**Kick-off: hanging spring balancer for tools of 15 to 22 kg**

Packing and assembly plants hang riveters, stapling heads and trimming saws over their benches. Operators pull the tool down and let it rise all shift, and they want it to stay where they leave it. We need a spring balancer: a unit hung overhead that carries the tool on a rope and takes its weight. There is no air or power at the hanging points.

**Targets**
- Any tool from 15 to 22 kg; the pull stays within 10% of the tool's weight over the stroke.
- Rope travel of at least 1.3 m, at hand speeds up to 0.5 m/s.
- The fitter adjusts for the tool's weight with a spanner while the tool hangs. The setting holds by itself and can be read in kilograms without counting turns.
- If the balancing spring breaks, the tool falls no more than 150 mm.
- For changing a tool or rope, the unit locks within 100 mm of any rope position.
- Everything that carries the tool bears 1,100 N, five times the heaviest tool.
- Body no more than 240 mm wide and 170 mm deep, so that units fit side by side between lamps and ducts. One fitter lifts it on a ladder: 8.5 kg at most.

**Fits to existing equipment**
- Overhead: closed eyes of 12 mm round bar.
- Tools: bails of 8 mm round bar.
- Separate safety chain: shackle with a 12 mm pin.

**Environment:** indoors, damp air, wiped down but not hosed. What hangs below the body is over the goods and must not rust.

**Volume and cost:** 4,000 a year, at a works cost under €130.

**Making:** we machine, cut and form sheet, weld and assemble. Regional suppliers offer mouldings in plastic and rubber, sand, investment and pressure castings, forgings, extrusions, sintered parts, springs, tube work, heat treatment and plating.

The designer's answer:

## What the pull asks of the spring

The rope pulls with 147 to 216 N. I rate the travel at 1.5 m, which leaves 0.2 m for benches of different heights. A spring's torque rises as it winds, so the main problem is an even pull.

The spring is a spiral strip, 1.2 x 52 mm and 5.98 m long. Its rate is 2π·E·b·t³/12L = 1.6 N m a turn.

| Choice | Option | At the brief's limits | Result |
|---|---|---|---|
| Even pull | Cylindrical drum | With this strip, 10% at 15 kg needs a radius of 107 mm. At 22 kg that is 23 N m and about 1,850 N/mm² in the strip | Too much for hardened strip |
| | Conical drum | Radius grows with the torque | Chosen |
| Setting | Ratchet and pawl | The fitter holds up to 16.7 N m by hand when the pawl is lifted | Unsafe with a tool hanging |
| | Worm and wheel | Holds by itself | Chosen |
| Fall arrest | Pawl thrown out by speed | Tripping at 1 m/s costs 51 mm of fall (v²/2g), then up to 133 mm to the next stop | 184 mm, over 150 |
| | Pin driven by the broken spring | Needs no speed | Chosen |
| Body and drum | Machined from solid | Most of the metal becomes chips, 4,000 times a year | Works against €130 |
| | Pressure die casting | Bosses, chute and groove come from the tool | Chosen |

## A cone that follows the torque

The rope leaves the drum at radius 45 when wound in and at 79.5 after 1.5 m, in 3.83 turns. The groove steps outward 9 mm a turn. Torque and radius therefore rise together at 1.6 N m / 9 mm = 178 N, near the middle of the range. With the setting centred, the pull is off by about 5% at the ends of the stroke at 22 kg and 6% at 15 kg. Coils touching each other will shift this, and I allow 7.5%.

At the rated 1.5 m another 1.5 turns are still on the drum. At a friction of 0.1 they leave e^(−0.94) = 39% of the pull for the anchor. There a swaged stop lies in a closed socket, with a screw plug behind it.

The spring's case is 155 mm across and the drum's small end only 76, so the case cannot go inside the cone. It sits in front, with its lid nested 14 mm into the drum. The body is then 154 mm deep and 214 wide.

## How hard to work the strip

At 22 kg and full travel the strip sees 16.7 N m / 12.5 mm³ = 1,340 N/mm². Its life there is finite. I looked at two ways out:
- A 1.4 mm strip of the same rate needs 9.5 m. The case grows to about 102 mm radius, and the unit passes 240 mm width and 8.5 kg.
- A strip 78 mm wide makes the body 180 mm deep.

I keep the strip and make the closed cartridge exchangeable as a whole.

## Setting and reading

The worm turns the spindle at 20 to 1. Its lead angle is atan(0.75/9) = 4.8°, so it holds where friction exceeds about 0.08. From 15 to 22 kg takes 48 turns of the worm. That is 2.4 turns of the spindle, too many to read directly, so a 10-tooth pinion drives 31 teeth inside the dial, which turns 280°. With bare ticks the fitter would still have to count, so each tick has its figure, 15 to 22, about 5 mm high and upright when it stands under the cover's mark.

## When the spring breaks

The broken coils fly out to the case wall and push a pin 4.5 mm outward, into the path of fixed stop pins. Three stops would allow 120° and about 169 mm of rope. Four stops share the cover's bolt lugs, with a largest gap of 95°, about 133 mm. I estimate the blow at 4.5 kN, still to be tested.

## Locking the drum

A spring-loaded pin enters one of six holes in the drum's small face. Steps of 60° mean at most 83 mm of rope; four holes would mean 125. The handle parks in a shallow groove and locks in one 6 mm deeper, so the lock cannot drop in by accident.

## Hanging straight, and hooks

The rope moves 34.5 mm sideways over the stroke. The swivel stands 48 mm from the drum's axis, between the rope's two ends of travel, and the body tilts a little each way. Both hooks have sprung latches. At 1,100 N the lower hook's bow, 14 deep and 8 thick, carries 15 N m, about 120 N/mm² with its curvature, rounded edges and the direct pull. The 5 mm swivel rivet also carries the unit's own weight and sees 30 N/mm² in double shear.

## Materials and processes

| Pieces | Material | Process | What it asks of the shape |
|---|---|---|---|
| Casing, cover, drum | aluminium A380 | die casting, then boring and tapping | even walls, draft, stock in the seats |
| Spindle; worm | 42CrMo4; C45 | turned, hobbed or threaded, hardened | run-out for the tools |
| Main spring | spring steel | bent soft, then hardened | hooked ends |
| Spring case; lid | DC01; DX51D | pressed from sheet | generous radii, holes pierced afterwards |
| Spring tongue; arrest bracket | S355 | laser-cut, then bent or pressed | inside radius of one thickness; both weld to the case |
| Spring bush; swivel shaft; lock pin; arrest pin | 11SMnPb30; C45; stainless 303; 42CrMo4 | turned | stepped shafts, chamfers |
| Stop pins | 23MnB4 | cold-headed | short head, shallow groove |
| Top hook; lower hook | C45; stainless 420 | forged, hardened | flat parting, draft |
| Top latch; lower latch | DC01; stainless 304 | laser-cut and bent | inside radius of one thickness |
| Dial, rope guides; handle caps | acetal; TPE | injection moulding | draft, even walls |
| Buffer; collar | NBR; aluminium 6061 | moulded; turned | parting at an end |
| Cover bush; nameplate | phosphor bronze; PET | turned; die-cut | flange; wide webs |
| Arrest spring; lock spring; latch springs | spring steel; stainless 304; stainless 301 | coiled from wire | closed ends on the first two, straight legs on the latch springs |

Aluminium also serves the mass limit, because the main spring alone weighs 2.9 kg.

**Bought:** two 6004 bearings, 4.8 mm stainless rope (13 kN) with its swaged fittings and thimble, key, rivets, screws, washers, retaining rings and the spring pin that serves as the lock's handle.

## Order of assembly

1. Rivet latches and springs to the hooks. Push the swivel shaft out through its boss and rivet the top hook on. Fit the drum lock.
2. Put arrest pin and main spring in the case, and rivet the lid on.
3. Press the bearings into the drum, add spindle and key, bolt the cartridge on and slide the spring bush in from the front.
4. Lower this into the casing and bolt the cover on.
5. Make up the rope with buffer, collar, thimble and lower hook. Lead its stop up the chute, anchor it through the side window and wind the rope on while the spindle can still turn with the drum. Then screw the worm in from below.
6. Tension the spring against the drum lock, so that the arrest pin draws back. Only then fit the stop pins.
7. Fit the rope guides, set the tension against a known weight and fit the dial.

## Check against the brief

- **Pull within 10%:** 5 to 7.5% estimated; to be tested with friction.
- **Staying where it is left:** not shown. At 15 kg friction may have to hold 7.5%, or 11 N, but the 10% leaves it 3.7 N. We must ask the buyer whether the 10% counts friction. If it does, the spring's pull must be even within 5%; if not, a test must show that friction holds the 11 N.
- **Travel 1.3 m:** met, 1.5 m.
- **Hand speed 0.5 m/s:** to be tested; the drum turns at up to 106 rpm on ball bearings.
- **Setting:** the reading is met. The dial has a tick and a figure for each kilogram over 280°. Adjusting under load is met too: the worm's hexagon needs about 2.5 N m at a friction of 0.1. Holding under vibration is to be tested; if the setting creeps, the worm needs a lock.
- **Fall under 150 mm:** 133 mm by geometry, which leaves 17 mm for the pin's response; to be tested.
- **Lock within 100 mm:** met, 83 mm at the largest working radius.
- **1,100 N:** the lower hook's 120 N/mm² is far below the yield of hardened 420, at least 500. The top hook, the swivel's cast seat, the anchor and the drum lock are still to be worked out, and the whole chain is to be proof-tested.
- **Size:** met, 214 x 154 mm against 240 x 170.
- **Mass:** met. The pieces add up to about 7.6 kg, over my own aim of 7.2 but under 8.5.
- **Bars and shackle:** met. The open latches leave about 20 and 13 mm for bars of 12 and 8, and the chain eye is 16 for a 12 mm pin.
- **No rust below the body:** rope, hook, latch and thimble are stainless. The hook's 420 is the least resistant grade and is to be tested.
- **€130:** not costed; suppliers' quotes must settle it. Die castings, standard bearings and bought rope fittings serve it.

Weak spots, all still open:
- The main spring's life at 22 kg rests on shot-peening and presetting, for which we still need a supplier. The buyer must tell us how many pulls it has to last; a life test then sets when the cartridge is exchanged.
- Nothing in the model stops the worm yet. About 20 turns past the 22 kg mark the spring goes solid at the end of the stroke, so the instructions must forbid it. That is not enough with a tool overhead, and I count it as missed: the spindle needs a stop soon after the 22 kg mark, fitted once the tension is set. Before release we must work out how it lets the spindle's 2.4 turns pass first, and whether the wheel's teeth bear a spanner forced against it.
- No stop in the model ends the pull-out at 1.5 m yet. Pulled further, the rope winds the spring harder and runs off its last 1.5 turns, until the anchor carries the whole pull; at the 22 kg setting the spring goes solid first, after about one turn. This too is missed: the drum needs a stop at 1.5 m that bears 1,100 N on the rope, or 87 N m at radius 79.5, and can be taken out for a rope change. Before release we must work out how it lets 3.83 turns pass first, and where the casing takes the load.
- The rope outlet and the side window are open to damp. The steel inside and the worm's exposed hexagon rely on grease; if a damp test shows rust, they need plating and the window a lid.
- The latch springs work at about 1,300 N/mm² when fully open, and up to 1,500 at the inside of the coils. The spring maker must confirm that the wire bears this, or the preload must come down.

design.py (build123d, millimetres) builds the pieces and their assembly, and ends with product, the parts list, where each made piece names the folder of its shop programs. Its other words: bodies: what moves as one, the first standing still; joins: how the copies of a body hold; joints: a tree, each at 0 in the pose drawn; after: joints that move first; holds_by: the pair that keeps a setting, or hand, or load; stops: copies that meet at the end of a range; couples: gears, screws, belts and cables; springs: their two ends; cables: drawn only; order: each copy with the way it comes from, and how far; show: about six seconds of the product at work; stands: false if it is held, hung or bolted down; mounted: what a wall, door or bench holds; in_place: wound, tied or threaded where it sits; carries: the load of its use; yearly: how many are made in a year; spec: the ratings, loads, sizes and flows of such a product; turn: leaves its place by turning. Part 1 of 2:

FILE: design.py
"""Hanging spring balancer, 15 to 22 kg, 1.5 m of rope travel."""
import math
from functools import cache

from build123d import *


# Depths count back from the cover's seam, heights up from the drum's axis, angles as seen from the front.
HANG = 257  # the drum's axis over the floor
DRAFT, FORGE_DRAFT, BLEND = 1.5, 7, 1.5
BOLT_HOLE = 6.6
RUN = 0.05  # play of a running fit, taken off the shaft

# Rope and drum. Radius and spring torque grow alike, from 45 to 79.5 in 3.8 turns; 1.5 dead turns stay on the drum
ROPE_D, TRAVEL = 4.8, 1500
HOME_R, HOME_Y = 45, 88  # where the rope leaves the drum when it is wound in
RISE, LEAD, ROPE_TURNS, DEAD_TURNS = 9, 8.5, 16 / 3, 1.5  # a turn of the groove steps RISE outward and LEAD forward
GROOVE_R, GROOVE_FLARE, GROOVE_LIP = 2.6, 6, 25
WORK_TURNS = (math.sqrt(HOME_R ** 2 + RISE * TRAVEL / math.pi) - HOME_R) / RISE
ANCHOR_R, ANCHOR_Y, ANCHOR_WALL = 84.5, 43, (155, 228)  # the last turn sinks into the rim, so that the rope's stop lies buried
GROOVE = [(0, ANCHOR_R, ANCHOR_Y), (1 / 6, 87, 47), (1 / 2, 87, 49), (1, 82.5, 53.3),  # turns from the anchor, radius, depth; the dead turns lie closer
          *[(t, HOME_R + RISE * (ROPE_TURNS - t), HOME_Y - LEAD * (ROPE_TURNS - t)) for t in (DEAD_TURNS, ROPE_TURNS + 1)]]
DRUM_TURN = (180 - 360 * ROPE_TURNS) % 360
DRUM_R, DRUM_SMALL_R, DRUM_FRONT, DRUM_RIM, DRUM_REAR, HUB_FRONT = 96, 38, 36, 6, 98, 52
BEARING_BORE, BEARING_D, BEARING_W, LEAD_IN = 20, 42, 12, 0.8  # ISO 15 bearing 6004
BEARING_SEAT, SHAFT_SEAT = BEARING_D - 0.02, BEARING_BORE - 0.01  # N7 and g6: the rings that turn are tight, those that stand slide
CASE_BOLT_R, CASE_BOLTS = 88, (25, 85, 145, 250, 275, 325)  # none stands where the groove is sunk
STOP_SLEEVE_D, STOP_SLEEVE_L, ANCHOR_L = 10, 20, 14
PLUG_D, PLUG_L, PLUG_DEPTH, PLUG_R, PLUG_ANGLE, PLUG_LEAN = 5, 10, 6, 84, 160, 55  # it keeps a slack rope's stop in the socket, and leans toward the window

# Casing
BODY_R, REGISTER_R, BAND, BACK_R, BACK, WALL = 103, 99.5, 43, 41, 104, 4
LUGS, LUG_R, LUG_W, LUG_L, BOLT_R = (40, 135, 230, 310), 114.5, 21, 34, 106
STOP_Y, STOP_D, STOP_TIP_R = 19, 12, 93
STOP_SEAT_R = LUG_R - 0.25
EYE_Z, EYE_R, EYE_HOLE, EYE_Y, EYE_T = 113.5, 14.5, 16, 20, 8
SWIVEL_X, SWIVEL_Y, BOSS_W, BOSS_TOP = 48, 57, 32, 103.5
SWIVEL_D, SWIVEL_SEAT, SEAT_D = 16, 84, 22
CHUTE_FLOOR, CHUTE_ROOF, CHUTE_FRONT, CHUTE_LEFT, CHUTE_NOSE, NOSE_R = -72, 33, 36, 20, 117.5, 7.5
SLOT_L, SLOT_W = 56, 12  # the rope's way through the chute's floor
BOX_R, BOX_BOTTOM, BOX_BACK, POCKET_R, POCKET_BACK = 21.5, -25, 130, 17.5, 123.5  # worm box
LOCK_R, LOCK_ANGLE, LOCK_BOSS_R, LOCK_BACK = 30, 30, 13, 136
LOCK_D, STEM_D, LOCK_SEAT, HANDLE_Y = 10, 6, 119, 129
LOCK_TURN, LOCK_STROKE, LOCK_LIFT, LOCK_HEAD, LOCK_NOSE = 60, 6, 2, 10, 99
HANDLE_D, HANDLE_L, CAP_D, CAP_L, CAP_DEPTH = 3, 40, 6, 8, 6
HANDLE_GROOVE = 4  # outside its hole the ISO 8752 pin is up to 3.5 across
PAD_FRONT, PAD_H, PAD_ARC = 22, 1.5, 15

# Cover and dial, heights toward the viewer
RIM_H, EAR_H, FACE_H, PLATE_H, DISH_R, FACE_R = 5, 9, 17, 16.5, 92, 75
SPIGOT_R, SPIGOT_H = REGISTER_R - RUN, 2.5
PLATE_R, PLATE_HOLE_R, PLATE_T = 62.5, 34.5, 0.3
RECESS_R, RING_R, RECESS_FLOOR = 30, 33, 10
BUSH_D, BUSH_BOSS, BUSH_SEAT, BUSH_FLANGE_D, BUSH_FLANGE_T = 22, 5, 5.5, 25, 1.5
DIAL_R, DIAL_H, SCALE_R, TICK_L, TICK_STEP = 26.5, 5, 14.5, 4, 40  # a tick a kilogram, true within 0.2 kg at mid stroke
FIGURE_R, FIGURE_SIZE = 22.3, 7  # the figures stand between the ticks and the dial's edge
MODULE, PINION_TEETH, DIAL_TEETH, WHEEL_TEETH, BACKLASH = 1.5, 10, 31, 20, 0.2
DIAL_Z = MODULE * (DIAL_TEETH - PINION_TEETH) / 2

# Spindle and worm, 20 to 1; a lead angle of 4.8 degrees holds the setting
JOURNAL_D, TAIL_D, PINION_TIP, PINION_L, END_PLAY = 18, 16, -13.2, 3.5, 0.3
WHEEL_R, WHEEL_Y, WHEEL_W = MODULE * WHEEL_TEETH / 2, 115.5, 14
WORM_R, WORM_L, WORM_BORE, WORM_TIP_D, WORM_SEAT, WORM_HEX, HEX_L = 9, 22, 21.5, 8, 15.5, 13, 13
WORM_X, WORM_LEAD = -WHEEL_R - WORM_R, math.pi * MODULE
LEAD_ANGLE = math.degrees(math.atan(MODULE / 2 / WORM_R))
KEY_W, KEY_L, KEY_Y, KEY_FLOOR, KEY_ROOF = 6, 40, 21.5, 5.5, 11.8  # DIN 6885 A 6 x 6, on the shaft of 18
HUB_KEYWAY = KEY_W + 0.05  # D10: the cartridge slides on

# Spring cartridge, packed with grease: 1.6 N m a turn, 6.1 to 16.7 N m at work; the pull is even within 7.5% at 15 kg and 3% from 18 to 22
CASE_R, CASE_T, CASE_FRONT, CASE_BEND, CASE_HOLE = 76, 1.5, -6, 4, 46
LID_T, LID_REAR, LID_BEND, LID_HOLE = 1, 50, 2.5, 26
LID_RIVET_D, LID_RIVET_R, LID_RIVETS = 3, 85, (45, 120, 190, 297)
CASE_REAR, CASE_OUT = DRUM_FRONT - LID_T, CASE_R + CASE_T
PILOT_R = CASE_OUT + 0.15  # the drum centres the cartridge by its lid
STRIP_T, STRIP_W, STRIP_FRONT, HALF_TURNS, INNER_HOOK, OUTER_HOOK = 1.2, 52, -3.5, 45, 2.5, 3.75
COIL_STEP, COIL_SLACK, COIL_CROWDING = 1, 9, 20  # the coils lie closer toward the outside: half of the slack is in the first 20 half turns
PRELOAD_TURNS = 4.9
ARBOR_R, ARBOR_SLOT, ARBOR_SLOT_Y, ARBOR_SLOT_FLOOR = 15, 3, -2, 11
FIRST_COIL = ARBOR_R + STRIP_T / 2 + 0.3
COILS = [(round(FIRST_COIL + k * COIL_STEP + COIL_SLACK * k / (k + COIL_CROWDING), 2), 180) for k in range(HALF_TURNS)]
STRIP_PATH = [2, (INNER_HOOK, 90), *COILS, (OUTER_HOOK, -180), 6]
STRIP_START = (FIRST_COIL - INNER_HOOK - STRIP_PATH[0], -INNER_HOOK)
TONGUE_T, TONGUE_W, TONGUE_START, TONGUE_HEADING, TONGUE_PATH = 2, 42, (-69.5, -2.8), 90, [30.3, (3, -27), 12]

# Fall arrest, for a blow of 4.5 kN. Its pin stands a quarter turn behind the spring's hook, where the pull draws the
# outer coil inward: the coil reaches the pin only 16 turns of the worm below the 15 kg mark
SPRING_TURN = -90
ARREST_NOSE_R, ARREST_D, ARREST_TIP_D, ARREST_PLAY, ARREST_STROKE = 70, 9.5, 8, 0.3, 4.5
ARREST_CLIP_D, ARREST_CLIP_T = 7, 0.9  # DIN 6799 7
BRACKET_T, BRACKET_R, BRACKET_TOP, BRACKET_FOOT = 2.5, 88, 10, 22  # half lengths of bridge and foot
BRACKET_PATH = [5.5, (1.5 * BRACKET_T, 90)]  # from the middle of the bridge into one leg

# Rope guide: x runs along the slot from the wound-in rope, y outward
GUIDE_T, GUIDE_SEAT, GUIDE_GAP = 10, 3.5, 3.5
OUTER_GUIDE = dict(corners=[(-3.9, GUIDE_GAP), (60, GUIDE_GAP, 3), (60, -3.4), (73, -3.4), (92.4, 15.5, NOSE_R), (-3.9, 14.5)],
                   pockets=[[(-1.5, 6), (62, 6), (62, -1.5), (72, -1.5), (74.5, 1), (69, 3), (67, 8), (68.5, 13), (-1.5, 12.5)]], screw=(74, 8), side=1)
INNER_GUIDE = dict(corners=[(72, -GUIDE_GAP), (-4, -GUIDE_GAP, 3), (-4, 14.5), (-8, 14.5), (-22, 0.5, 6), (-22, -11, 6), (63, -11, 4), (72, -4.4)],
                   pockets=[[(67, -6), (-4, -6), (-7, -3), (-9.5, -9), (62.5, -9)], [(-6, -1), (-6, 14), (-16, 4), (-10, 3)]], screw=(-14, -3), side=-1)

# Rope end
BUFFER_D, BUFFER_L, COLLAR_D, COLLAR_L, ROPE_HOLE = 33, 33, 26, 24, 5.5
COLLAR_BORE, COLLAR_TOP, SLEEVE_L = 20, 2, 18
LOOP_R, LOOP_LEG, LOOP_ANGLE, THIMBLE_T = 10.4, 23, 17.5, 1

# Hooks. A row: inner edge x, z; outer edge x, z; thickness at the inner bead and at the outer web
TOP_ROWS = [(5, 18, -10.5, 18, 13, 9), (4, 30, -12.5, 29, 13, 8), (1.5, 44, -16, 39, 13, 8), (-6, 54, -26, 48, 13, 8), (-13, 62.5, -33, 60, 13, 8),
            (-14.5, 73, -33.5, 77, 13, 8), (-9.5, 81, -23, 93, 13, 8), (0, 84.5, -2, 100.5, 13, 8), (9.5, 81, 18, 93, 12, 8),
            (14.5, 73, 26.5, 77, 11, 7.5), (17, 62, 28, 65, 9, 7), (23, 54.5, 30.5, 61.5, 7, 7), (31, 52.5, 34, 59, 6, 6), (34, 53.5, 35.5, 57, 3, 3)]
LOW_ROWS = [(-7, -11.5, 9, -10.5, 4, 4), (-4, -20, 7.5, -20, 7.5, 7.5), (0, -32, 12, -31, 8, 8), (4.5, -45, 17.5, -44, 8, 8), (7, -56, 21, -57, 8, 8),
            (4.5, -62.5, 15.5, -71, 8, 8), (-2, -65, 0, -77, 8, 8), (-10, -63, -14, -70, 7.5, 7.5), (-15, -55, -21, -57, 6.5, 6.5),
            (-18, -45, -23.5, -46, 5.5, 5.5), (-20.5, -36.5, -25, -37, 4.5, 4.5), (-22, -33.5, -24.5, -34, 2.5, 2.5)]
TOP_TURN, LOW_TURN = 25, 10
SOCKET_D, SOCKET_L, SOCKET_DEPTH, RIVET_Z, RIVET_D, RIVET_GRIP = 25.5, 21.5, 17, 9.5, 5, 22
RING_MEAN_R, RING_T = 13.25, 6.5
# Latches: the pivot is the origin, the back lies toward +x; lug: the hook's web before and behind the parting; side: the cheek's outline; legs and wrap: the spring
# Each spring's first leg lies along the hook's inner edge; preload: degrees, for over 60 N mm on the shut latch
LATCH_COIL_GAP = 0.05
TOP_LATCH = dict(pivot=(10, 29), lean=2, opens=45, t=1.2, width=17, back=7, rivet=4, lug=(2.5, 3.5),
                 side=[(3.5, -3), (0, -8, 4), (-16, 16, 1.5), (-12, 20, 1.5), (-3, 19, 10), (3.5, 31)],
                 wire=1, coil_r=5, wrap=1244, legs=(10, 14), start=1.4, coil_at=3.05, preload=43)
LOW_LATCH = dict(pivot=(-10.5, -17.5), lean=183, opens=39, t=1, width=14, back=5, rivet=2.5, lug=(0.2, 2.8),
                 side=[(2.5, -1.5), (2, -4.5, 2), (-4.5, -4, 3), (0, 31, 1), (2.5, 31)],
                 wire=1, coil_r=3.3, wrap=1586, legs=(10, 10), start=0.9, coil_at=0.75, preload=35)


def polar(r, angle):
    return r * math.cos(math.radians(angle)), r * math.sin(math.radians(angle))


def level(z):
    return Plane.XY.offset(z)


def radial(angle, r, y):
    """A place on the casing whose z points away from the axis, and whose y points back."""
    return Rot(0, 90 - angle, 0) * Pos(0, y, r)


AXIAL, FRONT = Rot(-90, 0, 0), Rot(90, 0, 0)  # for pieces whose z points back (y down), or to the front (y up)
LOCK_AT = polar(LOCK_R, -LOCK_ANGLE)
CHUTE = Pos(HOME_R, HOME_Y, CHUTE_FLOOR) * Rot(0, 0, -45)
ROOF = Plane((CHUTE_NOSE, CHUTE_FRONT, CHUTE_ROOF), z_dir=(0.4, 0.4, 1))
KEY = Pos(-KEY_FLOOR, 0, KEY_Y) * Rot(0, -90, 0)
ANCHOR = Rot(0, 0, 180) * Pos(ANCHOR_R, 0, ANCHOR_Y) * FRONT
PLUG = Rot(0, 0, PLUG_ANGLE) * Pos(PLUG_R, 0, ANCHOR_Y) * Rot(0, PLUG_LEAN, 0)
ARREST = Pos(0, 0, STOP_Y) * Rot(0, 90, 0)
BASE = (Align.CENTER, Align.CENTER, Align.MIN)
TOP = (Align.CENTER, Align.CENTER, Align.MAX)


def outline(corners):
    """A face through corners (x, y) or (x, y, radius)."""
    with BuildSketch() as face:
        Polygon(*[c[:2] for c in corners], align=None)
        for x, y, r in (c for c in corners if len(c) == 3):
            fillet(face.vertices().sort_by_distance((x, y, 0))[0], r)
    return face.sketch


def turned(profile):
    """A solid about z from corners (r, z) or (r, z, radius)."""
    with BuildPart() as solid:
        with BuildSketch(Plane.XZ):
            add(outline(profile))
        revolve()
    return solid.part


def path(start, heading, moves):
    """A line of straights (a length) and bends (radius, degrees to the left)."""
    at, way = Vector(start), Vector(polar(1, heading))
    with BuildLine() as line:
        for move in moves:
            edge = JernArc(at, way, *move) if isinstance(move, tuple) else Line(at, at + way * move)
            at, way = edge @ 1, edge % 1
    return line.wire()


def strip(start, heading, moves, t):
    """The edge view of a strip, t thick, that is bent along a path."""
    sides = [path(Vector(start) + Vector(polar(d, heading + 90)), heading,
                  [(m[0] - d * math.copysign(1, m[1]), m[1]) if isinstance(m, tuple) else m for m in moves]) for d in (t / 2, -t / 2)]
    ends = [Edge.make_line(sides[0] @ u, sides[1] @ u) for u in (0, 1)]
    return Face(Wire([*sides[0].edges(), *sides[1].edges(), *ends]))


def flank(teeth, inner, outer, thinner):
    """Three points (radius, degrees from the tooth's middle) of a 20 degree involute."""
    pitch_r = MODULE * teeth / 2
    base_r = polar(pitch_r, 20)[0]
    involute = lambda r: math.tan(a := math.acos(min(base_r / r, 1))) - a
    half = (math.pi * MODULE / 2 - thinner) / 2 / pitch_r + involute(pitch_r)
    return [(r, math.degrees(half - involute(r))) for r in (inner, (inner + outer) / 2, outer)]


PINION_FLANK, PINION_ROOT = flank(PINION_TEETH, 7.05, 9.2, BACKLASH), 5.9


def gear(teeth, points, root):
    """A gear's face with a tooth on +x; each gap ends in an arc that reaches down to root."""
    step = 360 / teeth
    (r0, a0), _, (r1, a1) = points
    with BuildSketch() as face:
        with BuildLine():
            for mid in (k * step for k in range(teeth)):
                for side in (-1, 1):
                    ThreePointArc(*[polar(r, mid + side * a) for r, a in points])
                ThreePointArc(polar(r1, mid - a1), polar(r1, mid), polar(r1, mid + a1))
                ThreePointArc(polar(r0, mid + a0), polar(root, mid + step / 2), polar(r0, mid + step - a0))
        make_face()
    return face.sketch


# Housing

def chute(wall=0):
    """The rope chute, or with a wall the room in it. Its outer side follows the cone, and its roof sheds outward."""
    nose = CHUTE_NOSE - 2.4 * wall
    with BuildPart() as body:
        with BuildSketch(level(CHUTE_FLOOR)):
            add(outline([(CHUTE_LEFT - 2, CHUTE_FRONT + wall), (nose - 14, CHUTE_FRONT + wall), (nose - 10, CHUTE_FRONT + wall + 10),
                         (nose - BACK + CHUTE_FRONT + 2 * wall, BACK - wall, 4), (CHUTE_LEFT, BACK - wall, 3)]))
        extrude(amount=130)
        split(bisect_by=ROOF.offset(-wall), keep=Keep.BOTTOM)
    return FRONT * body.part


def window():
    """The side window, through which the rope is changed."""
    with BuildPart() as opening:
        with BuildSketch(level(BACK + 2)), Locations((79, 19)):
            RectangleRounded(39, 100, 5)
        extrude(amount=CHUTE_FRONT + WALL - BACK - 2, taper=DRAFT)
        with BuildSketch(level(BACK)), Locations((99, 12.5)):  # the chute's nose is hollow from behind
            RectangleRounded(18, 91, 4)
        extrude(amount=CHUTE_FRONT + WALL + 2.5 - BACK, taper=DRAFT)
    return opening.part


def eye():
    with BuildPart() as lug:
        with BuildSketch(Plane.XZ):
            with BuildLine():
                arc = CenterArc((0, EYE_Z), EYE_R, 5, 170)
                Polyline(arc @ 1, (-EYE_R - 1.6, BODY_R - 7), (EYE_R + 1.6, BODY_R - 7), arc @ 0)
            make_face()
        extrude(amount=EYE_T, both=True)
        for side in (-1, 1):
            split(bisect_by=Plane((0, side * EYE_T / 2, EYE_Z), z_dir=(0, side, 0.025)), keep=Keep.BOTTOM)
        fillet([e for e in lug.edges() if abs(e.center().Y) > 3 and e.center().Z > BODY_R], 1.2)
    return lug.part


def hook_boss():
    half = BOSS_W / 2 + 1
    with BuildPart() as boss:
        with BuildSketch(level(CHUTE_ROOF)):
            add(outline([(-half, 1.5 - half, 3), (half, 1.5 - half, 3), (half - 1, half, 4), (1 - half, half, 4)]))
        extrude(amount=BOSS_TOP - CHUTE_ROOF, taper=1)
        fillet(boss.faces().sort_by(Axis.Z)[-1].edges(), 0.8)
        split(bisect_by=Plane((0, half - 3.5, BOSS_TOP), z_dir=(0, 5, 1)), keep=Keep.BOTTOM)
        split(bisect_by=Plane((half - 3, 0, BOSS_TOP), z_dir=(1, 0.03, 0.11)), keep=Keep.BOTTOM)
        with BuildSketch(Plane.XZ.offset(-half)), Locations((0, SWIVEL_SEAT + 4)):  # a recess thins its back
            RectangleRounded(SEAT_D, 20, 2)
        extrude(amount=2.5, taper=10, mode=Mode.SUBTRACT)
    return FRONT * Pos(SWIVEL_X, SWIVEL_Y) * boss.part


SWIVEL = FRONT * Pos(SWIVEL_X, SWIVEL_Y)
WORM = FRONT * Pos(WORM_X, WHEEL_Y)


def bottom_cores():
    """The rope's slot, the hole in the chute's nose and the worm's bore, as cast."""
    with BuildPart() as cores:
        with BuildSketch(Plane(FRONT * CHUTE)), Locations((SLOT_L / 2, 0)):
            SlotCenterToCenter(SLOT_L, SLOT_W + 0.5)
        extrude(amount=7, taper=2)
        with Locations(FRONT * CHUTE * Pos(OUTER_GUIDE["screw"])):
            Cone(2, 1.4, 11, align=BASE)
        with Locations(WORM * Pos(0, 0, BOX_BOTTOM)):
            Cone(WORM_BORE / 2 - 0.3, WORM_BORE / 2 - 1, WORM_SEAT - BOX_BOTTOM - 0.5, align=BASE)
    return cores.part


@cache
def casing_casting():
    with BuildPart() as rope_room:
        with BuildSketch(level(LUG_L)), Locations((46, 8)):
            RectangleRounded(48, 121, 4)
        extrude(amount=BACK - LUG_L, taper=DRAFT)
        add(chute(WALL), mode=Mode.INTERSECT)
        with BuildSketch(level(BACK)), Locations(((CHUTE * Pos(INNER_GUIDE["screw"])).position.X, -CHUTE_FLOOR)):  # a pad for the guide screw
            RectangleRounded(10, 14.5, 1.5)
        extrude(amount=-12.5, taper=DRAFT, mode=Mode.SUBTRACT)
    with BuildPart() as column:  # the chute's round nose, which takes a guide screw
        with Locations(FRONT * CHUTE * Pos(OUTER_GUIDE["screw"])):
            Cylinder(NOSE_R, 130, align=BASE)
        split(bisect_by=Plane(FRONT * ROOF.location), keep=Keep.BOTTOM)
    with BuildPart() as shoulder:  # the band thickens toward the hook's boss
        with BuildSketch(Plane.XZ.rotated((0, 0, -88))):
            add(outline([(BODY_R - 3, 3), (BODY_R - 0.5, 3), (BODY_R + 3, BAND + 1, 1.5), (BODY_R - 10, BAND + 8)]))
        revolve(revolution_arc=88 - LUGS[0] - 2)
        split(bisect_by=Plane.XZ.offset(BODY_R - 1.5), keep=Keep.BOTTOM)
    with BuildPart() as lock_boss:
        with BuildSketch(level(BACK - 2)):
            Circle(LOCK_BOSS_R)
        extrude(amount=LOCK_BACK - BACK + 2, taper=DRAFT)
        # the handle turns between a shallow release groove and a deep lock groove
        for drop, angle in ((0, 90), (LOCK_STROKE, 90 - LOCK_TURN)):
            with BuildSketch(Plane.YZ.rotated((0, 0, angle))):
                floor, half = HANDLE_Y - HANDLE_D / 2 - drop, HANDLE_GROOVE / 2
                Polygon((-half, floor), (half, floor), (half + 0.6, floor + 16), (-half - 0.6, floor + 16), align=None)
            extrude(amount=LOCK_BOSS_R + 2, both=True, mode=Mode.SUBTRACT)
        with BuildSketch(level(HANDLE_Y)), PolarLocations(0, 2):
            Polygon(polar(1, 90 - LOCK_TURN / 2), polar(18, 90 - LOCK_TURN), polar(18, 90), align=None)
        extrude(amount=LOCK_BACK - HANDLE_Y, mode=Mode.SUBTRACT)
    with BuildPart() as casing:
        add(turned([(0, 0), (BODY_R, 0), (BODY_R - 1, BAND, 3), (BACK_R, BACK, 3), (0, BACK)]), rotation=(0, 0, 180))
        # in front of the chute the band's draft is reversed
        with BuildSketch(Plane.XZ.rotated((0, 0, 4 - LUGS[0]))):
            add(outline([(BODY_R - 3, 0), (BODY_R, 0), (BODY_R + 0.6, BAND - 1.5, 3), (BODY_R - 8, BAND + 5)]))
        revolve(revolution_arc=360 + LUGS[0] - LUGS[-1] - 8)
        # four lugs, each for a cover bolt and a stop pin
        with BuildSketch(), Locations([Rot(0, 0, -a) * Pos(LUG_R - 10, 0) for a in LUGS]):
            RectangleRounded(20, LUG_W, 2)
        extrude(amount=LUG_L, taper=1)
        fillet(casing.edges(Select.NEW).filter_by_position(Axis.Z, 1, BACK), BLEND)
        # two eyes; the upper one takes the safety chain
        for turn in (0, 180):
            add(FRONT * Pos(0, EYE_Y) * Rot(0, turn, 0) * eye())
            fillet(casing.edges(Select.NEW), BLEND)
        add(hook_boss())
        fillet(casing.edges(Select.NEW), BLEND)
        add(shoulder.part)
        with BuildSketch(Plane.XZ.rotated((0, 0, 4 - LUGS[0]))):  # a raised pad runs down the band from the lug to the chute's roof
            Polygon((BODY_R - 3, PAD_FRONT - 3), (BODY_R + PAD_H - 0.4, PAD_FRONT), (BODY_R + PAD_H, LUG_L + WALL), (BODY_R - 3, BAND), align=None)
        revolve(revolution_arc=PAD_ARC)
        add(chute())
        add(column.part)
        with BuildSketch(level(BACK - 8)):  # worm box
            left, right = (WORM_X + side * (WORM_BORE / 2 + 3) for side in (-1, 1))
            add(outline([(left, -BOX_R, 6), (BOX_R, -BOX_R, 21), (BOX_R, BOX_R, 21),
                         (right, BOX_R, 1), (right, -BOX_BOTTOM, 1), (left, -BOX_BOTTOM, 1)]))
        extrude(amount=BOX_BACK - BACK + 8, taper=1)
        add(Pos(LOCK_AT) * lock_boss.part)
        # the bowl, with pockets for the rope, the swivel's head and the worm wheel
        add(turned([(0, 0), (BODY_R - WALL, 0), (BODY_R - WALL - 1, BAND, 4), (BACK_R, BACK - WALL, 3), (0, BACK - WALL)]),
            rotation=(0, 0, 180), mode=Mode.SUBTRACT)
        add(rope_room.part, mode=Mode.SUBTRACT)
        add(window(), mode=Mode.SUBTRACT)
        with BuildSketch(level(LUG_L)), Locations((SWIVEL_X, -58)):
            RectangleRounded(SEAT_D + 3, 44, 5.5)
        extrude(amount=SWIVEL_Y + SEAT_D / 2 + 1.5 - LUG_L, taper=DRAFT, mode=Mode.SUBTRACT)
        add(turned([(0, BAND), (POCKET_R + 2, BAND), (POCKET_R, POCKET_BACK, 0.8), (TAIL_D / 2 - 0.3, POCKET_BACK),
                    (TAIL_D / 2 - 0.6, BOX_BACK), (0, BOX_BACK)]), mode=Mode.SUBTRACT)
        # cored for the rope, the worm, the bolts, the lock and the swivel
        add(bottom_cores(), mode=Mode.SUBTRACT)
        with Locations([polar(BOLT_R, -a) for a in LUGS]):
            add(turned([(0, 0), (2.4, 0), (2, LUG_L / 2), (2.4, LUG_L), (0, LUG_L)]), mode=Mode.SUBTRACT)
        with Locations((*LOCK_AT, LOCK_SEAT - 0.5)):
            Cone(LOCK_D / 2 - 0.2, LOCK_D / 2 - 0.9, 20, align=TOP, mode=Mode.SUBTRACT)
        with Locations((*LOCK_AT, LOCK_BACK)):
            Cone(STEM_D / 2 + 1.3, STEM_D / 2 + 2, 12.5, align=TOP, mode=Mode.SUBTRACT)
        with Locations(SWIVEL * Pos(0, 0, BOSS_TOP)):
            Cone(SWIVEL_D / 2 - 1, SWIVEL_D / 2 - 0.3, BOSS_TOP - SWIVEL_SEAT + 1.5, align=TOP, mode=Mode.SUBTRACT)
        for angle in (45, 135):  # blind grease pockets; the seat under them is a whole ring
            with BuildSketch(Plane(SWIVEL).offset(BOSS_TOP)):
                SlotOverall(24.5, 5, rotation=angle)
            extrude(amount=SWIVEL_SEAT + WALL / 2 - BOSS_TOP, taper=2, mode=Mode.SUBTRACT)
    return casing.part


def drilled(d, deep):
    """A blind hole with its point, down from z = 0."""
    return turned([(0, 1), (d / 2, 1), (d / 2, -deep), (0, -deep - 0.3 * d)])


GUIDE_SCREW_L, GUIDE_TAP, GUIDE_DRILL, LOCK_DRILL = 12, 10, 12.5, LOCK_SEAT - 0.2


def make_casing():
    with BuildPart() as casing:
        add(casing_casting())
        Cylinder(REGISTER_R, SPIGOT_H + 0.5, align=BASE, mode=Mode.SUBTRACT)
        with Locations([polar(BOLT_R, -a) for a in LUGS]):  # M6 for the cover bolt in front and the set screw behind
            Cylinder(3, LUG_L, align=BASE, mode=Mode.SUBTRACT)
        with Locations([FRONT * radial(a, LUG_R, STOP_Y) for a in LUGS]):
            Cylinder(STOP_D / 2, LUG_R - STOP_TIP_R, align=TOP, mode=Mode.SUBTRACT)
        with Locations((0, EYE_Z, EYE_Y), (0, -EYE_Z, EYE_Y)):
            Cylinder(EYE_HOLE / 2, 2 * EYE_T, mode=Mode.SUBTRACT)
        Cylinder(TAIL_D / 2, BOX_BACK, align=BASE, mode=Mode.SUBTRACT)
        with Locations(LOCK_AT):
            add(drilled(LOCK_D, LOCK_DRILL), rotation=(180, 0, 0), mode=Mode.SUBTRACT)
            Cylinder(STEM_D / 2, LOCK_BACK, align=BASE, mode=Mode.SUBTRACT)
        with Locations(SWIVEL * Pos(0, 0, SWIVEL_SEAT)):
            Cylinder(SWIVEL_D / 2, BOSS_TOP - SWIVEL_SEAT, align=BASE, mode=Mode.SUBTRACT)
            Cylinder(SEAT_D / 2, 12, align=TOP, mode=Mode.SUBTRACT)
        with Locations(WORM * Pos(0, 0, WORM_SEAT)):
            Cylinder(WORM_BORE / 2, WORM_SEAT - BOX_BOTTOM, align=TOP, mode=Mode.SUBTRACT)
            Cylinder(WORM_TIP_D / 2, BOX_R - WORM_SEAT, align=BASE, mode=Mode.SUBTRACT)
        for half in (OUTER_GUIDE, INNER_GUIDE):  # M5
            with Locations(FRONT * CHUTE * Pos(half["screw"])):
                Cylinder(2.5, GUIDE_TAP, align=BASE, mode=Mode.SUBTRACT)
                add(drilled(4.2, GUIDE_DRILL), rotation=(180, 0, 0), mode=Mode.SUBTRACT)
    return casing.part


@cache
def cover_casting():
    with BuildPart() as cover:
        add(turned([(0, PLATE_H), (PLATE_R + 1, PLATE_H), (PLATE_R + 1.5, FACE_H), (FACE_R, FACE_H, 5), (DISH_R, RIM_H, 3),
                    (BODY_R - 0.2, RIM_H, 1.2), (BODY_R, 0), (0, 0)]))
        with BuildPart(mode=Mode.PRIVATE) as ear:
            with BuildSketch(), Locations((LUG_R - 18, 0)):
                RectangleRounded(36, LUG_W, 2)
            extrude(amount=EAR_H, taper=2)
            fillet(ear.faces().sort_by(Axis.Z)[-1].edges(), 1)
        with Locations([Rot(0, 0, a) for a in LUGS]):
            add(ear.part)
        fillet(cover.edges(Select.NEW).filter_by_position(Axis.Z, 0.5, FACE_H), BLEND)
        # inside: the dish, the spigot, four ribs and the bosses
        add(turned([(0, 0), (SPIGOT_R - 3, 0), (SPIGOT_R - 3.2, 2, 1), (DISH_R - 1, 2, 4), (FACE_R - 1, FACE_H - 3.5, 3), (0, FACE_H - 3.5)]), mode=Mode.SUBTRACT)
        add(turned([(SPIGOT_R - 3, 0), (SPIGOT_R - 2.8, -SPIGOT_H), (SPIGOT_R + 0.3, -SPIGOT_H), (SPIGOT_R + 0.5, 0)]))
        for angle in (45, 135):
            with BuildSketch(Plane.XZ.rotated((0, 0, angle))):
                Polygon((-1, 8), (1, 8), (1.4, FACE_H - 3), (-1.4, FACE_H - 3), align=None)
            extrude(amount=FACE_R + 3, both=True)
        with Locations((0, DIAL_Z)):
            add(turned([(0, RECESS_FLOOR - 2.7), (RING_R - 0.5, RECESS_FLOOR - 2.7, 1.5), (RING_R, FACE_H - 2), (RING_R - 0.3, FACE_H + 0.5, 0.7), (0, FACE_H + 0.5)]))
            add(turned([(0, BUSH_BOSS - 1), (4, BUSH_BOSS - 1), (4.4, RECESS_FLOOR), (0, RECESS_FLOOR)]))
        add(turned([(0, BUSH_BOSS), (BUSH_D / 2 + 3, BUSH_BOSS), (BUSH_D / 2 + 3.5, FACE_H - 2), (0, FACE_H - 2)]))
        add(turned([(0, 0), (BUSH_D / 2 - 0.1, 0), (BUSH_D / 2 - 0.5, RECESS_FLOOR), (0, RECESS_FLOOR)]), mode=Mode.SUBTRACT)
        with Locations((0, DIAL_Z)):
            add(turned([(0, RECESS_FLOOR), (RECESS_R - 1, RECESS_FLOOR, 1), (RECESS_R, FACE_H + 1), (0, FACE_H + 1)]), mode=Mode.SUBTRACT)
        with BuildSketch(Plane.XZ.offset(-DIAL_Z)):  # the mark that the dial is read against
            Polygon((0, PLATE_H + 0.2), (1.2, FACE_H + 1), (-1.2, FACE_H + 1), align=None)
        extrude(amount=-RING_R - 1, mode=Mode.SUBTRACT)
    return cover.part


BUSH_FACING_R = BUSH_FLANGE_D / 2 + 0.25


def make_cover():
    with BuildPart() as cover:
        add(cover_casting())
        add(turned([(SPIGOT_R, 0), (BODY_R, 0), (BODY_R, -SPIGOT_H), (SPIGOT_R, -SPIGOT_H)]), mode=Mode.SUBTRACT)
        Cylinder(BUSH_D / 2, RECESS_FLOOR, align=BASE, mode=Mode.SUBTRACT)
        Cylinder(BUSH_FACING_R, BUSH_SEAT, align=BASE, mode=Mode.SUBTRACT)
        with Locations((0, DIAL_Z)):
            Hole(2)  # M4
        with Locations([polar(BOLT_R, a) for a in LUGS]):
            Hole(BOLT_HOLE / 2)
    return cover.part


COVER_BUSH = [(BUSH_FLANGE_D, BUSH_SEAT - BUSH_FLANGE_T, BUSH_SEAT), (BUSH_D + 0.05, BUSH_SEAT, RECESS_FLOOR - 0.2)]  # pressed in up to its flange
BUSH_BORE = JOURNAL_D + 0.03  # the press closes it to size


def make_cover_bush():
    with BuildPart() as bush:
        add(turned(stepped(COVER_BUSH)))
        Hole(BUSH_BORE / 2)
    return bush.part


def make_nameplate():
    with BuildPart() as plate:
        with BuildSketch():
            Circle(PLATE_R)
            with Locations((0, DIAL_Z)):
                Circle(PLATE_HOLE_R, mode=Mode.SUBTRACT)
        extrude(amount=PLATE_T)
    return plate.part


def make_dial():
    with BuildPart() as dial:
        add(turned([(0, 0), (DIAL_R + 0.1, 0), (DIAL_R, DIAL_H, 0.4), (7, DIAL_H), (6.7, DIAL_H - 0.3), (0, DIAL_H - 0.3)]))
        with BuildSketch():  # inner teeth round a hub
            add(gear(DIAL_TEETH, flank(DIAL_TEETH, 22.6, 25.1, -0.1), 22.6), rotation=-90)
            Circle(5, mode=Mode.SUBTRACT)
        extrude(amount=DIAL_H - 1.5, mode=Mode.SUBTRACT)
        Hole(2.85)
        with BuildSketch(level(DIAL_H)):  # the scale, 15 to 22 kg; it stands at 18
            SlotArc(CenterArc((0, 0), SCALE_R, 90 - 4 * TICK_STEP, 7 * TICK_STEP, mode=Mode.PRIVATE), 0.6)
            with PolarLocations(SCALE_R + TICK_L / 2, 8, 90 - 4 * TICK_STEP, 8 * TICK_STEP):
                Rectangle(TICK_L, 0.5)
            for kg in range(15, 23):  # each figure is upright when it stands under the cover's mark
                with Locations(Rot(0, 0, (18 - kg) * TICK_STEP) * Pos(0, FIGURE_R)):
                    Text(str(kg), FIGURE_SIZE)
        extrude(amount=-0.3, mode=Mode.SUBTRACT)
    return dial.part


STOP_PIN = [(0, STOP_TIP_R - STOP_SEAT_R), (STOP_D / 2 - 0.5, STOP_TIP_R - STOP_SEAT_R), (STOP_D / 2 - RUN, STOP_TIP_R - STOP_SEAT_R + 0.5),
            (STOP_D / 2 - RUN, 0), (9, 0), (9, 3), (8.5, 3.5), (0, 3.5)]
STOP_GROOVE_D, STOP_GROOVE_W = 10.9, 5.9  # the set screw's seat
STOP_GROOVE_Z = BOLT_R - STOP_SEAT_R - STOP_GROOVE_W / 2


def make_stop_pin():
    with BuildPart() as pin:
        add(turned(STOP_PIN))
        with Locations((0, 0, STOP_GROOVE_Z)):
            add(ring(STOP_GROOVE_D, STOP_D + 1, STOP_GROOVE_W), mode=Mode.SUBTRACT)
    return pin.part


def guide(corners, screw, pockets, side):
    """Half of the rope guide. A lip stands in the chute's slot, lines it, and keeps the half from turning."""
    with BuildPart() as half:
        extrude(outline(corners), amount=-GUIDE_T, taper=0.7)
        with BuildSketch(), Locations((SLOT_L / 2, side * (GUIDE_GAP + 1.2))):
            RectangleRounded(SLOT_L, 2.2, 0.8)
        extrude(amount=WALL, taper=1)
        for pocket in pockets:
            extrude(outline([(*corner, 0.5) for corner in pocket]), amount=2.5 - GUIDE_T, taper=1, mode=Mode.SUBTRACT)
        with Locations(screw):
            add(turned([(0, 0), (2.75, 0), (2.8, -GUIDE_SEAT), (5, -GUIDE_SEAT), (5.1, -GUIDE_T), (0, -GUIDE_T)]), mode=Mode.SUBTRACT)
    return half.part


def make_outer_guide():
    return guide(**OUTER_GUIDE)


def make_inner_guide():
    return guide(**INNER_GUIDE)


# Drum

def groove_at(turns):
    """The rope's radius and depth, so many turns from the anchor."""
    (t0, *near), (t1, *far) = next(pair for pair in zip(GROOVE, GROOVE[1:]) if turns <= pair[1][0])
    return tuple(a + (b - a) * (turns - t0) / (t1 - t0) for a, b in zip(near, far))


def spiral(section, sixth):
    """A section, drawn about the rope's middle, led along one sixth of a turn of the groove, counted from the anchor."""
    turns = [(sixth + k / 4) / 6 for k in range(5)]
    return Solid.make_loft([Rot(0, 0, 180 + 360 * t) * FRONT * Pos(groove_at(t)) * section.wire() for t in turns])


def groove_section(lip, opening):
    """The groove's round floor ends so many degrees short of its rear side, and from there the wall opens by an angle."""
    with BuildSketch() as section:
        with BuildLine():
            floor = CenterArc((0, 0), GROOVE_R, 90 + lip, 180 - lip - GROOVE_FLARE)
            Polyline(floor @ 1, floor @ 1 + polar(14, -GROOVE_FLARE), floor @ 0 + polar(14, opening), floor @ 0)
        make_face()
    return section


def lock_holes():
    with BuildPart() as holes, Locations((0, 0, DRUM_REAR)), PolarLocations(LOCK_R, 6, -LOCK_ANGLE):
        Cone(LOCK_D / 2 + 0.2, LOCK_D / 2 + 0.5, 7, align=TOP)
    return holes.part


@cache
def drum_casting():
    envelope = turned([(0, DRUM_FRONT - 0.5), (DRUM_R, DRUM_FRONT - 0.5), (DRUM_R, DRUM_FRONT + DRUM_RIM, 2), (DRUM_SMALL_R, DRUM_REAR), (0, DRUM_REAR)])
    with BuildPart() as hollow:
        add(turned([(0, 35), (90, 35), (33, 92, 2), (25.5, 92, 1), (24.5, HUB_FRONT - 0.5), (0, HUB_FRONT - 0.5)]))
        with BuildSketch(*[Plane.XZ.rotated((0, 0, a)) for a in (30, 90, 150)]):  # six ribs
            Polygon((-1, HUB_FRONT + 1), (1, HUB_FRONT + 1), (2, DRUM_REAR), (-2, DRUM_REAR), align=None)
        extrude(amount=DRUM_R, both=True, mode=Mode.SUBTRACT)
        with BuildSketch(level(HUB_FRONT)), Locations([Rot(0, 0, a) for a in CASE_BOLTS]):  # the bolts' bosses narrow toward the lid
            add(outline([(PILOT_R - 1, -2, 1), (CASE_BOLT_R + 4, -8, 1), (CASE_BOLT_R + 4, 8, 1), (PILOT_R - 1, 2, 1)]))
        extrude(amount=-16, taper=DRAFT, mode=Mode.SUBTRACT)
        with BuildSketch(Plane.XZ.rotated((0, 0, ANCHOR_WALL[0]))):  # the wall under the sunk groove and the anchor
            Polygon((PILOT_R - 0.2, 34), (DRUM_R, 34), (PILOT_R - 0.8, HUB_FRONT), align=None)
        revolve(revolution_arc=ANCHOR_WALL[1] - ANCHOR_WALL[0], mode=Mode.SUBTRACT)
    sunk, chamfered = groove_section(GROOVE_FLARE, GROOVE_FLARE), groove_section(GROOVE_LIP, 45)
    with BuildPart() as socket:  # a keyhole: the stop goes in at the mouth and is drawn into a socket whose slit passes only the rope
        wide, mouth = STOP_SLEEVE_D + 0.3, 45
        Cone(wide / 2, wide / 2 + 0.25, ANCHOR_L, align=BASE)
        extrude(sunk.sketch, amount=ANCHOR_L + mouth, dir=(0, 0, 1), taper=-1)
        with BuildSketch(level(ANCHOR_L + mouth)), Locations(polar(10, 45)):
            SlotCenterToCenter(20, wide + 2.2, rotation=45)
        extrude(amount=-mouth, taper=1)
    with BuildPart() as drum:
        add(envelope, rotation=(0, 0, 100))
        add(hollow.part, mode=Mode.SUBTRACT)
        seat = BEARING_D / 2
        add(turned([(0, HUB_FRONT - 1), (seat - 0.3, HUB_FRONT - 1), (seat - 0.7, HUB_FRONT + BEARING_W - 0.5), (seat - 2, HUB_FRONT + BEARING_W - 0.5),
                    (seat - 2.8, DRUM_REAR - BEARING_W + 0.5), (seat - 0.7, DRUM_REAR - BEARING_W + 0.5), (seat - 0.3, DRUM_REAR), (0, DRUM_REAR)]), mode=Mode.SUBTRACT)
        add(lock_holes(), mode=Mode.SUBTRACT)
        with Locations([(*polar(CASE_BOLT_R, a), DRUM_FRONT - 0.5) for a in CASE_BOLTS]):
            Cone(2.3, 1.9, 7, align=BASE, mode=Mode.SUBTRACT)
        for sixth in range(round(6 * ROPE_TURNS) + 1):
            add(spiral(chamfered if sixth else sunk, sixth), mode=Mode.SUBTRACT)
        add(ANCHOR * socket.part, mode=Mode.SUBTRACT)
    return drum.part


PILOT = [(PILOT_R + 2, DRUM_FRONT), (PILOT_R, DRUM_FRONT + 2), (PILOT_R, LID_REAR - 1.5), (PILOT_R - 2, LID_REAR + 0.5), (PILOT_R - 3.5, LID_REAR + 0.5)]
SEATS = [[(BEARING_SEAT / 2 + LEAD_IN / 2, mouth), (BEARING_SEAT / 2, mouth + way * LEAD_IN), (BEARING_SEAT / 2, mouth + way * BEARING_W)]
         for mouth, way in ((HUB_FRONT, 1), (DRUM_REAR, -1))]  # housing seats 6004


def bore(profile):
    """The room inside a bore's profile."""
    return turned([(0, profile[0][1]), *profile, (0, profile[-1][1])])


def make_drum():
    with BuildPart() as drum:
        add(drum_casting())
        split(bisect_by=level(DRUM_FRONT))
        with Locations((0, 0, HUB_FRONT)):
            Cylinder(LOCK_R, 1, align=TOP, mode=Mode.SUBTRACT)
        for profile in (PILOT, *SEATS):
            add(bore(profile), mode=Mode.SUBTRACT)
        with Locations([polar(CASE_BOLT_R, a) for a in CASE_BOLTS]):
            Hole(3)  # M6
        with Locations(PLUG):
            Cylinder(PLUG_D / 2, 3 * PLUG_L, mode=Mode.SUBTRACT)  # M5
    return drum.part


# Spindle and worm

WHEEL_FRONT, WHEEL_REAR, SHOULDER_D = WHEEL_Y - WHEEL_W / 2, WHEEL_Y + WHEEL_W / 2, 25
SPINDLE = [(JOURNAL_D - RUN, PINION_TIP, HUB_FRONT), (SHAFT_SEAT, HUB_FRONT + LEAD_IN, DRUM_REAR), (SHOULDER_D, DRUM_REAR, WHEEL_FRONT),
           (2 * (WHEEL_R + MODULE), WHEEL_FRONT, WHEEL_REAR), (SHOULDER_D, WHEEL_REAR, POCKET_BACK - END_PLAY), (TAIL_D - RUN, POCKET_BACK - END_PLAY, BOX_BACK)]
CLIP_Z, CLIP_D, CLIP_T, WORM_ROOT_D = BOX_R + 0.1, 6, 0.7, 2 * WORM_R - 2.5 * MODULE  # DIN 6799 6
WORM_STEPS = [(WORM_BORE - 0.1, BOX_BOTTOM - HEX_L, -WORM_L / 2 - 7), (WORM_ROOT_D - 0.25, -WORM_L / 2 - 7, -WORM_L / 2),
              (2 * (WORM_R + MODULE), 3.5 - WORM_L / 2, WORM_L / 2 - 3.5), (WORM_ROOT_D - 0.25, WORM_L / 2, WORM_SEAT - 1), (WORM_TIP_D - 0.1, WORM_SEAT - 1, CLIP_Z + 3)]


def stepped(steps, edge=0.4):
    """The profile of a shaft of steps (diameter, from, to), with both ends chamfered."""
    corners = [(d / 2, z) for d, *ends in steps for z in ends]
    (r0, z0), (r1, z1) = corners[0], corners[-1]
    return [(0, z0), (r0 - edge, z0), (r0, z0 + edge), *corners[1:-1], (r1, z1 - edge), (r1 - edge, z1), (0, z1)]


def make_spindle():
    twist = math.degrees(WHEEL_W * math.tan(math.radians(LEAD_ANGLE)) / WHEEL_R)
    wheel = gear(WHEEL_TEETH, flank(WHEEL_TEETH, WHEEL_R - 1.1, WHEEL_R + MODULE, BACKLASH), WHEEL_R - 1.25 * MODULE)
    with BuildPart() as spindle:
        add(turned(stepped([*SPINDLE[:2], (SHOULDER_D, DRUM_REAR, POCKET_BACK - END_PLAY), SPINDLE[-1]])))
        add(Pos(0, 0, WHEEL_FRONT) * Rot(0, 0, -twist / 2) * Solid.extrude_linear_with_rotation(wheel.face(), (0, 0, 0), (0, 0, WHEEL_W), twist))
        with BuildSketch(level(PINION_TIP)):
            Circle(JOURNAL_D)
            add(gear(PINION_TEETH, PINION_FLANK, PINION_ROOT), rotation=90, mode=Mode.SUBTRACT)
        extrude(amount=PINION_L, mode=Mode.SUBTRACT)
        with BuildSketch(Plane(KEY)):
            SlotOverall(KEY_L, KEY_W)
        extrude(amount=KEY_W, mode=Mode.SUBTRACT)
    return spindle.part


WORM_GROOVE = WORM_LEAD / 2 - 2.5 * MODULE * math.tan(math.radians(20))  # its width at the root


def make_worm():
    root, spread = WORM_ROOT_D / 2, WORM_GROOVE / 2 + 4 * math.tan(math.radians(20))
    with BuildPart() as groove:
        with BuildSketch(Plane.XZ):
            Polygon((root, -WORM_GROOVE / 2), (root + 4, -spread), (root + 4, spread), (root, WORM_GROOVE / 2), align=None)
        sweep(path=Edge.make_helix(WORM_LEAD, WORM_LEAD, WORM_R), is_frenet=True)
    with BuildPart() as worm:
        add(turned(stepped(WORM_STEPS)), rotation=(0, 0, 100))
        for turn in range(-3, 3):
            add(Pos(0, 0, turn * WORM_LEAD) * groove.part, mode=Mode.SUBTRACT)
        add(Pos(0, 0, CLIP_Z) * ring(CLIP_D, WORM_TIP_D, CLIP_T + 0.05), mode=Mode.SUBTRACT)
        with BuildSketch(level(BOX_BOTTOM - 1)):
            Circle(WORM_BORE)
            RegularPolygon(WORM_HEX / 2, 6, major_radius=False, mode=Mode.SUBTRACT)
        extrude(amount=-HEX_L, mode=Mode.SUBTRACT)
    return worm.part


# Spring cartridge and fall arrest

def make_main_spring():
    with BuildPart() as spring:
        extrude(strip(STRIP_START, 0, STRIP_PATH, STRIP_T), amount=STRIP_W, dir=(0, 0, 1))
    return spring.part


ARBOR_FRONT = BUSH_FLANGE_T + END_PLAY - BUSH_SEAT
ARBOR = [(2 * ARBOR_R, ARBOR_FRONT, STRIP_FRONT + STRIP_W), (SHOULDER_D, STRIP_FRONT + STRIP_W, HUB_FRONT)]
ARBOR_BORE = [(JOURNAL_D / 2 + LEAD_IN, HUB_FRONT), (JOURNAL_D / 2, HUB_FRONT - LEAD_IN), (JOURNAL_D / 2, ARBOR_FRONT - 1)]


def make_spring_bush():
    with BuildPart() as bush:
        add(turned(stepped(ARBOR)))
        add(bore(ARBOR_BORE), mode=Mode.SUBTRACT)
        with Locations((0, -KEY_ROOF / 2, KEY_Y)):
            Box(HUB_KEYWAY, KEY_ROOF, 2 * STRIP_W, mode=Mode.SUBTRACT)
        with Locations((ARBOR_SLOT_FLOOR + 5, ARBOR_SLOT_Y, KEY_Y)):
            Box(10, ARBOR_SLOT, 2 * STRIP_W, mode=Mode.SUBTRACT)
    return bush.part


CASE_INSIDE = [(0, CASE_FRONT + CASE_T), (CASE_R, CASE_FRONT + CASE_T, CASE_BEND), (CASE_R, CASE_REAR, CASE_BEND + CASE_T)]
CASE_OUTSIDE = [(CASE_OUT, CASE_REAR - CASE_T, CASE_BEND), (CASE_OUT, CASE_FRONT, CASE_BEND + CASE_T), (0, CASE_FRONT)]
LID_INSIDE = [(0, LID_REAR - LID_T), (CASE_OUT - LID_T, LID_REAR - LID_T, LID_BEND), (CASE_OUT - LID_T, CASE_REAR, LID_BEND + LID_T)]
LID_OUTSIDE = [(CASE_OUT, DRUM_FRONT, LID_BEND), (CASE_OUT, LID_REAR, LID_BEND + LID_T), (0, LID_REAR)]
FLANGE_HOLES = [*[(BOLT_HOLE, polar(CASE_BOLT_R, a + DRUM_TURN)) for a in CASE_BOLTS], *[(LID_RIVET_D + 0.1, polar(LID_RIVET_R, a)) for a in LID_RIVETS]]


def make_spring_case():
    with BuildPart() as case:
        add(turned([*CASE_INSIDE, (DRUM_R, CASE_REAR), (DRUM_R, CASE_REAR - CASE_T), *CASE_OUTSIDE]), rotation=(0, 0, 60))
        Hole(CASE_HOLE / 2)
        for d, at in FLANGE_HOLES:
            with Locations(at):
                Hole(d / 2)
        with Locations(ARREST * Pos(0, 0, CASE_R)):
            Cylinder((ARREST_D + ARREST_PLAY) / 2, 10, mode=Mode.SUBTRACT)
    return case.part


def make_case_lid():
    """A dish, riveted to the case: the spring stays shut in, and the bush can't drag its coils out."""
    with BuildPart() as lid:
        add(turned([*LID_INSIDE, (DRUM_R, CASE_REAR), (DRUM_R, DRUM_FRONT), *LID_OUTSIDE]))
        Hole(LID_HOLE / 2)
        for d, at in FLANGE_HOLES:
            with Locations(at):
                Hole(d / 2)
    return lid.part


def make_spring_tongue():
    """Spot-welded inside the case; the main spring's outer end hooks over it."""
    with BuildPart() as tongue:
        extrude(strip(TONGUE_START, TONGUE_HEADING, TONGUE_PATH, TONGUE_T), amount=TONGUE_W, dir=(0, 0, 1))
    return tongue.part


def bracket_side():
    """A leg of the bracket, as seen along the drum's axis; it stands on the case."""
    half = [(BRACKET_R + BRACKET_T + 1, BRACKET_TOP), (BRACKET_R - 2 * BRACKET_T, BRACKET_TOP), (CASE_OUT, BRACKET_FOOT), (CASE_R - 5, BRACKET_FOOT)]
    with BuildSketch() as side:
        Polygon(*half, *[(x, -y) for x, y in half[::-1]], align=None)
        Circle(CASE_OUT, mode=Mode.SUBTRACT)
    return side.sketch


def make_arrest_bracket():
    """A channel, whose legs take the blow edgewise."""
    with BuildPart() as bracket:
        add(FRONT * extrude(strip((BRACKET_R + BRACKET_T / 2, 0), 90, [*BRACKET_PATH, 15], BRACKET_T), amount=CASE_R, both=True, mode=Mode.PRIVATE))
        mirror(about=Plane.XY)
        extrude(bracket_side(), amount=STRIP_W, both=True, mode=Mode.INTERSECT)
        with Locations(Plane.YZ.offset(BRACKET_R)):
            Cylinder((ARREST_TIP_D + ARREST_PLAY) / 2, 10, mode=Mode.SUBTRACT)
    return bracket.part


ARREST_PIN = [(ARREST_D, ARREST_NOSE_R, BRACKET_R - ARREST_STROKE), (ARREST_TIP_D, BRACKET_R - ARREST_STROKE, STOP_TIP_R - 1.5)]


def make_arrest_pin():
    """A broken main spring flies out against the case and drives this pin into the way of the stop pins."""
    with BuildPart() as pin:
        add(turned(stepped(ARREST_PIN)))
        add(Pos(0, 0, CASE_OUT) * ring(ARREST_CLIP_D, 2 * ARREST_D, ARREST_CLIP_T + 0.05), mode=Mode.SUBTRACT)
    return pin.part


ARREST_SPRING = dict(wire=0.8, outer=11.6, active_coils=2, free_length=13, fitted_length=BRACKET_R - CASE_OUT - ARREST_CLIP_T)
LOCK_SPRING = dict(wire=0.8, outer=9.2, active_coils=5, free_length=19.5, fitted_length=LOCK_SEAT - LOCK_NOSE - LOCK_HEAD)


def coil_spring(wire, outer, fitted_length, **_):
    return ring(outer - 2 * wire, outer, fitted_length)


def make_arrest_spring():
    return coil_spring(**ARREST_SPRING)


# Drum lock

LOCK_SHOULDER = LOCK_SEAT + 0.6 - LOCK_LIFT  # it meets the bore's floor when the handle is lifted
LOCK_PIN = [(LOCK_D - 0.1, LOCK_NOSE, LOCK_NOSE + LOCK_HEAD), (7.3, LOCK_NOSE + LOCK_HEAD, LOCK_SHOULDER), (STEM_D - 0.1, LOCK_SHOULDER, HANDLE_Y + 5)]


def make_lock_pin():
    with BuildPart() as pin:
        add(turned(stepped(LOCK_PIN)))
        with Locations(Pos(0, 0, HANDLE_Y) * FRONT):
            Cylinder(HANDLE_D / 2, LOCK_D, mode=Mode.SUBTRACT)
    return pin.part


def make_lock_spring():
    return coil_spring(**LOCK_SPRING)

def make_handle_cap():
    bore = HANDLE_D / 2 - 0.15  # the soft cap is stretched over the handle
    return turned([(bore, 0), (CAP_D / 2, 0), (CAP_D / 2 - 0.15, CAP_L, 2.5), (0, CAP_L), (0, CAP_DEPTH), (bore, CAP_DEPTH)])


# Hooks

def horn(rows):
    """A hook's forged bow, lofted through its rows; both sides lean in from the parting by the draft."""
    sections = []
    for x0, z0, x1, z1, bead, web in rows:
        inner, across, edges = Vector(x0, 0, z0), Vector(x1 - x0, 0, z1 - z0), []
        heights = [(0, 0), (0.07, 0.7 * bead), (0.24, bead), (0.5, web), (0.76, web), (0.93, 0.7 * web), (1, 0)]
        for side in (1, -1):
            lean = across.normalized() * math.tan(math.radians(FORGE_DRAFT))
            edges.append(Edge.make_spline([inner + across * f + (0, side * t / 2, 0) for f, t in heights],
                                          [(lean + (0, side, 0)) * 0.4 * bead, (lean - (0, side, 0)) * 0.4 * web], parameters=list(range(7)), scale=False))
        sections.append(Wire(edges))
    return Solid.make_loft(sections)
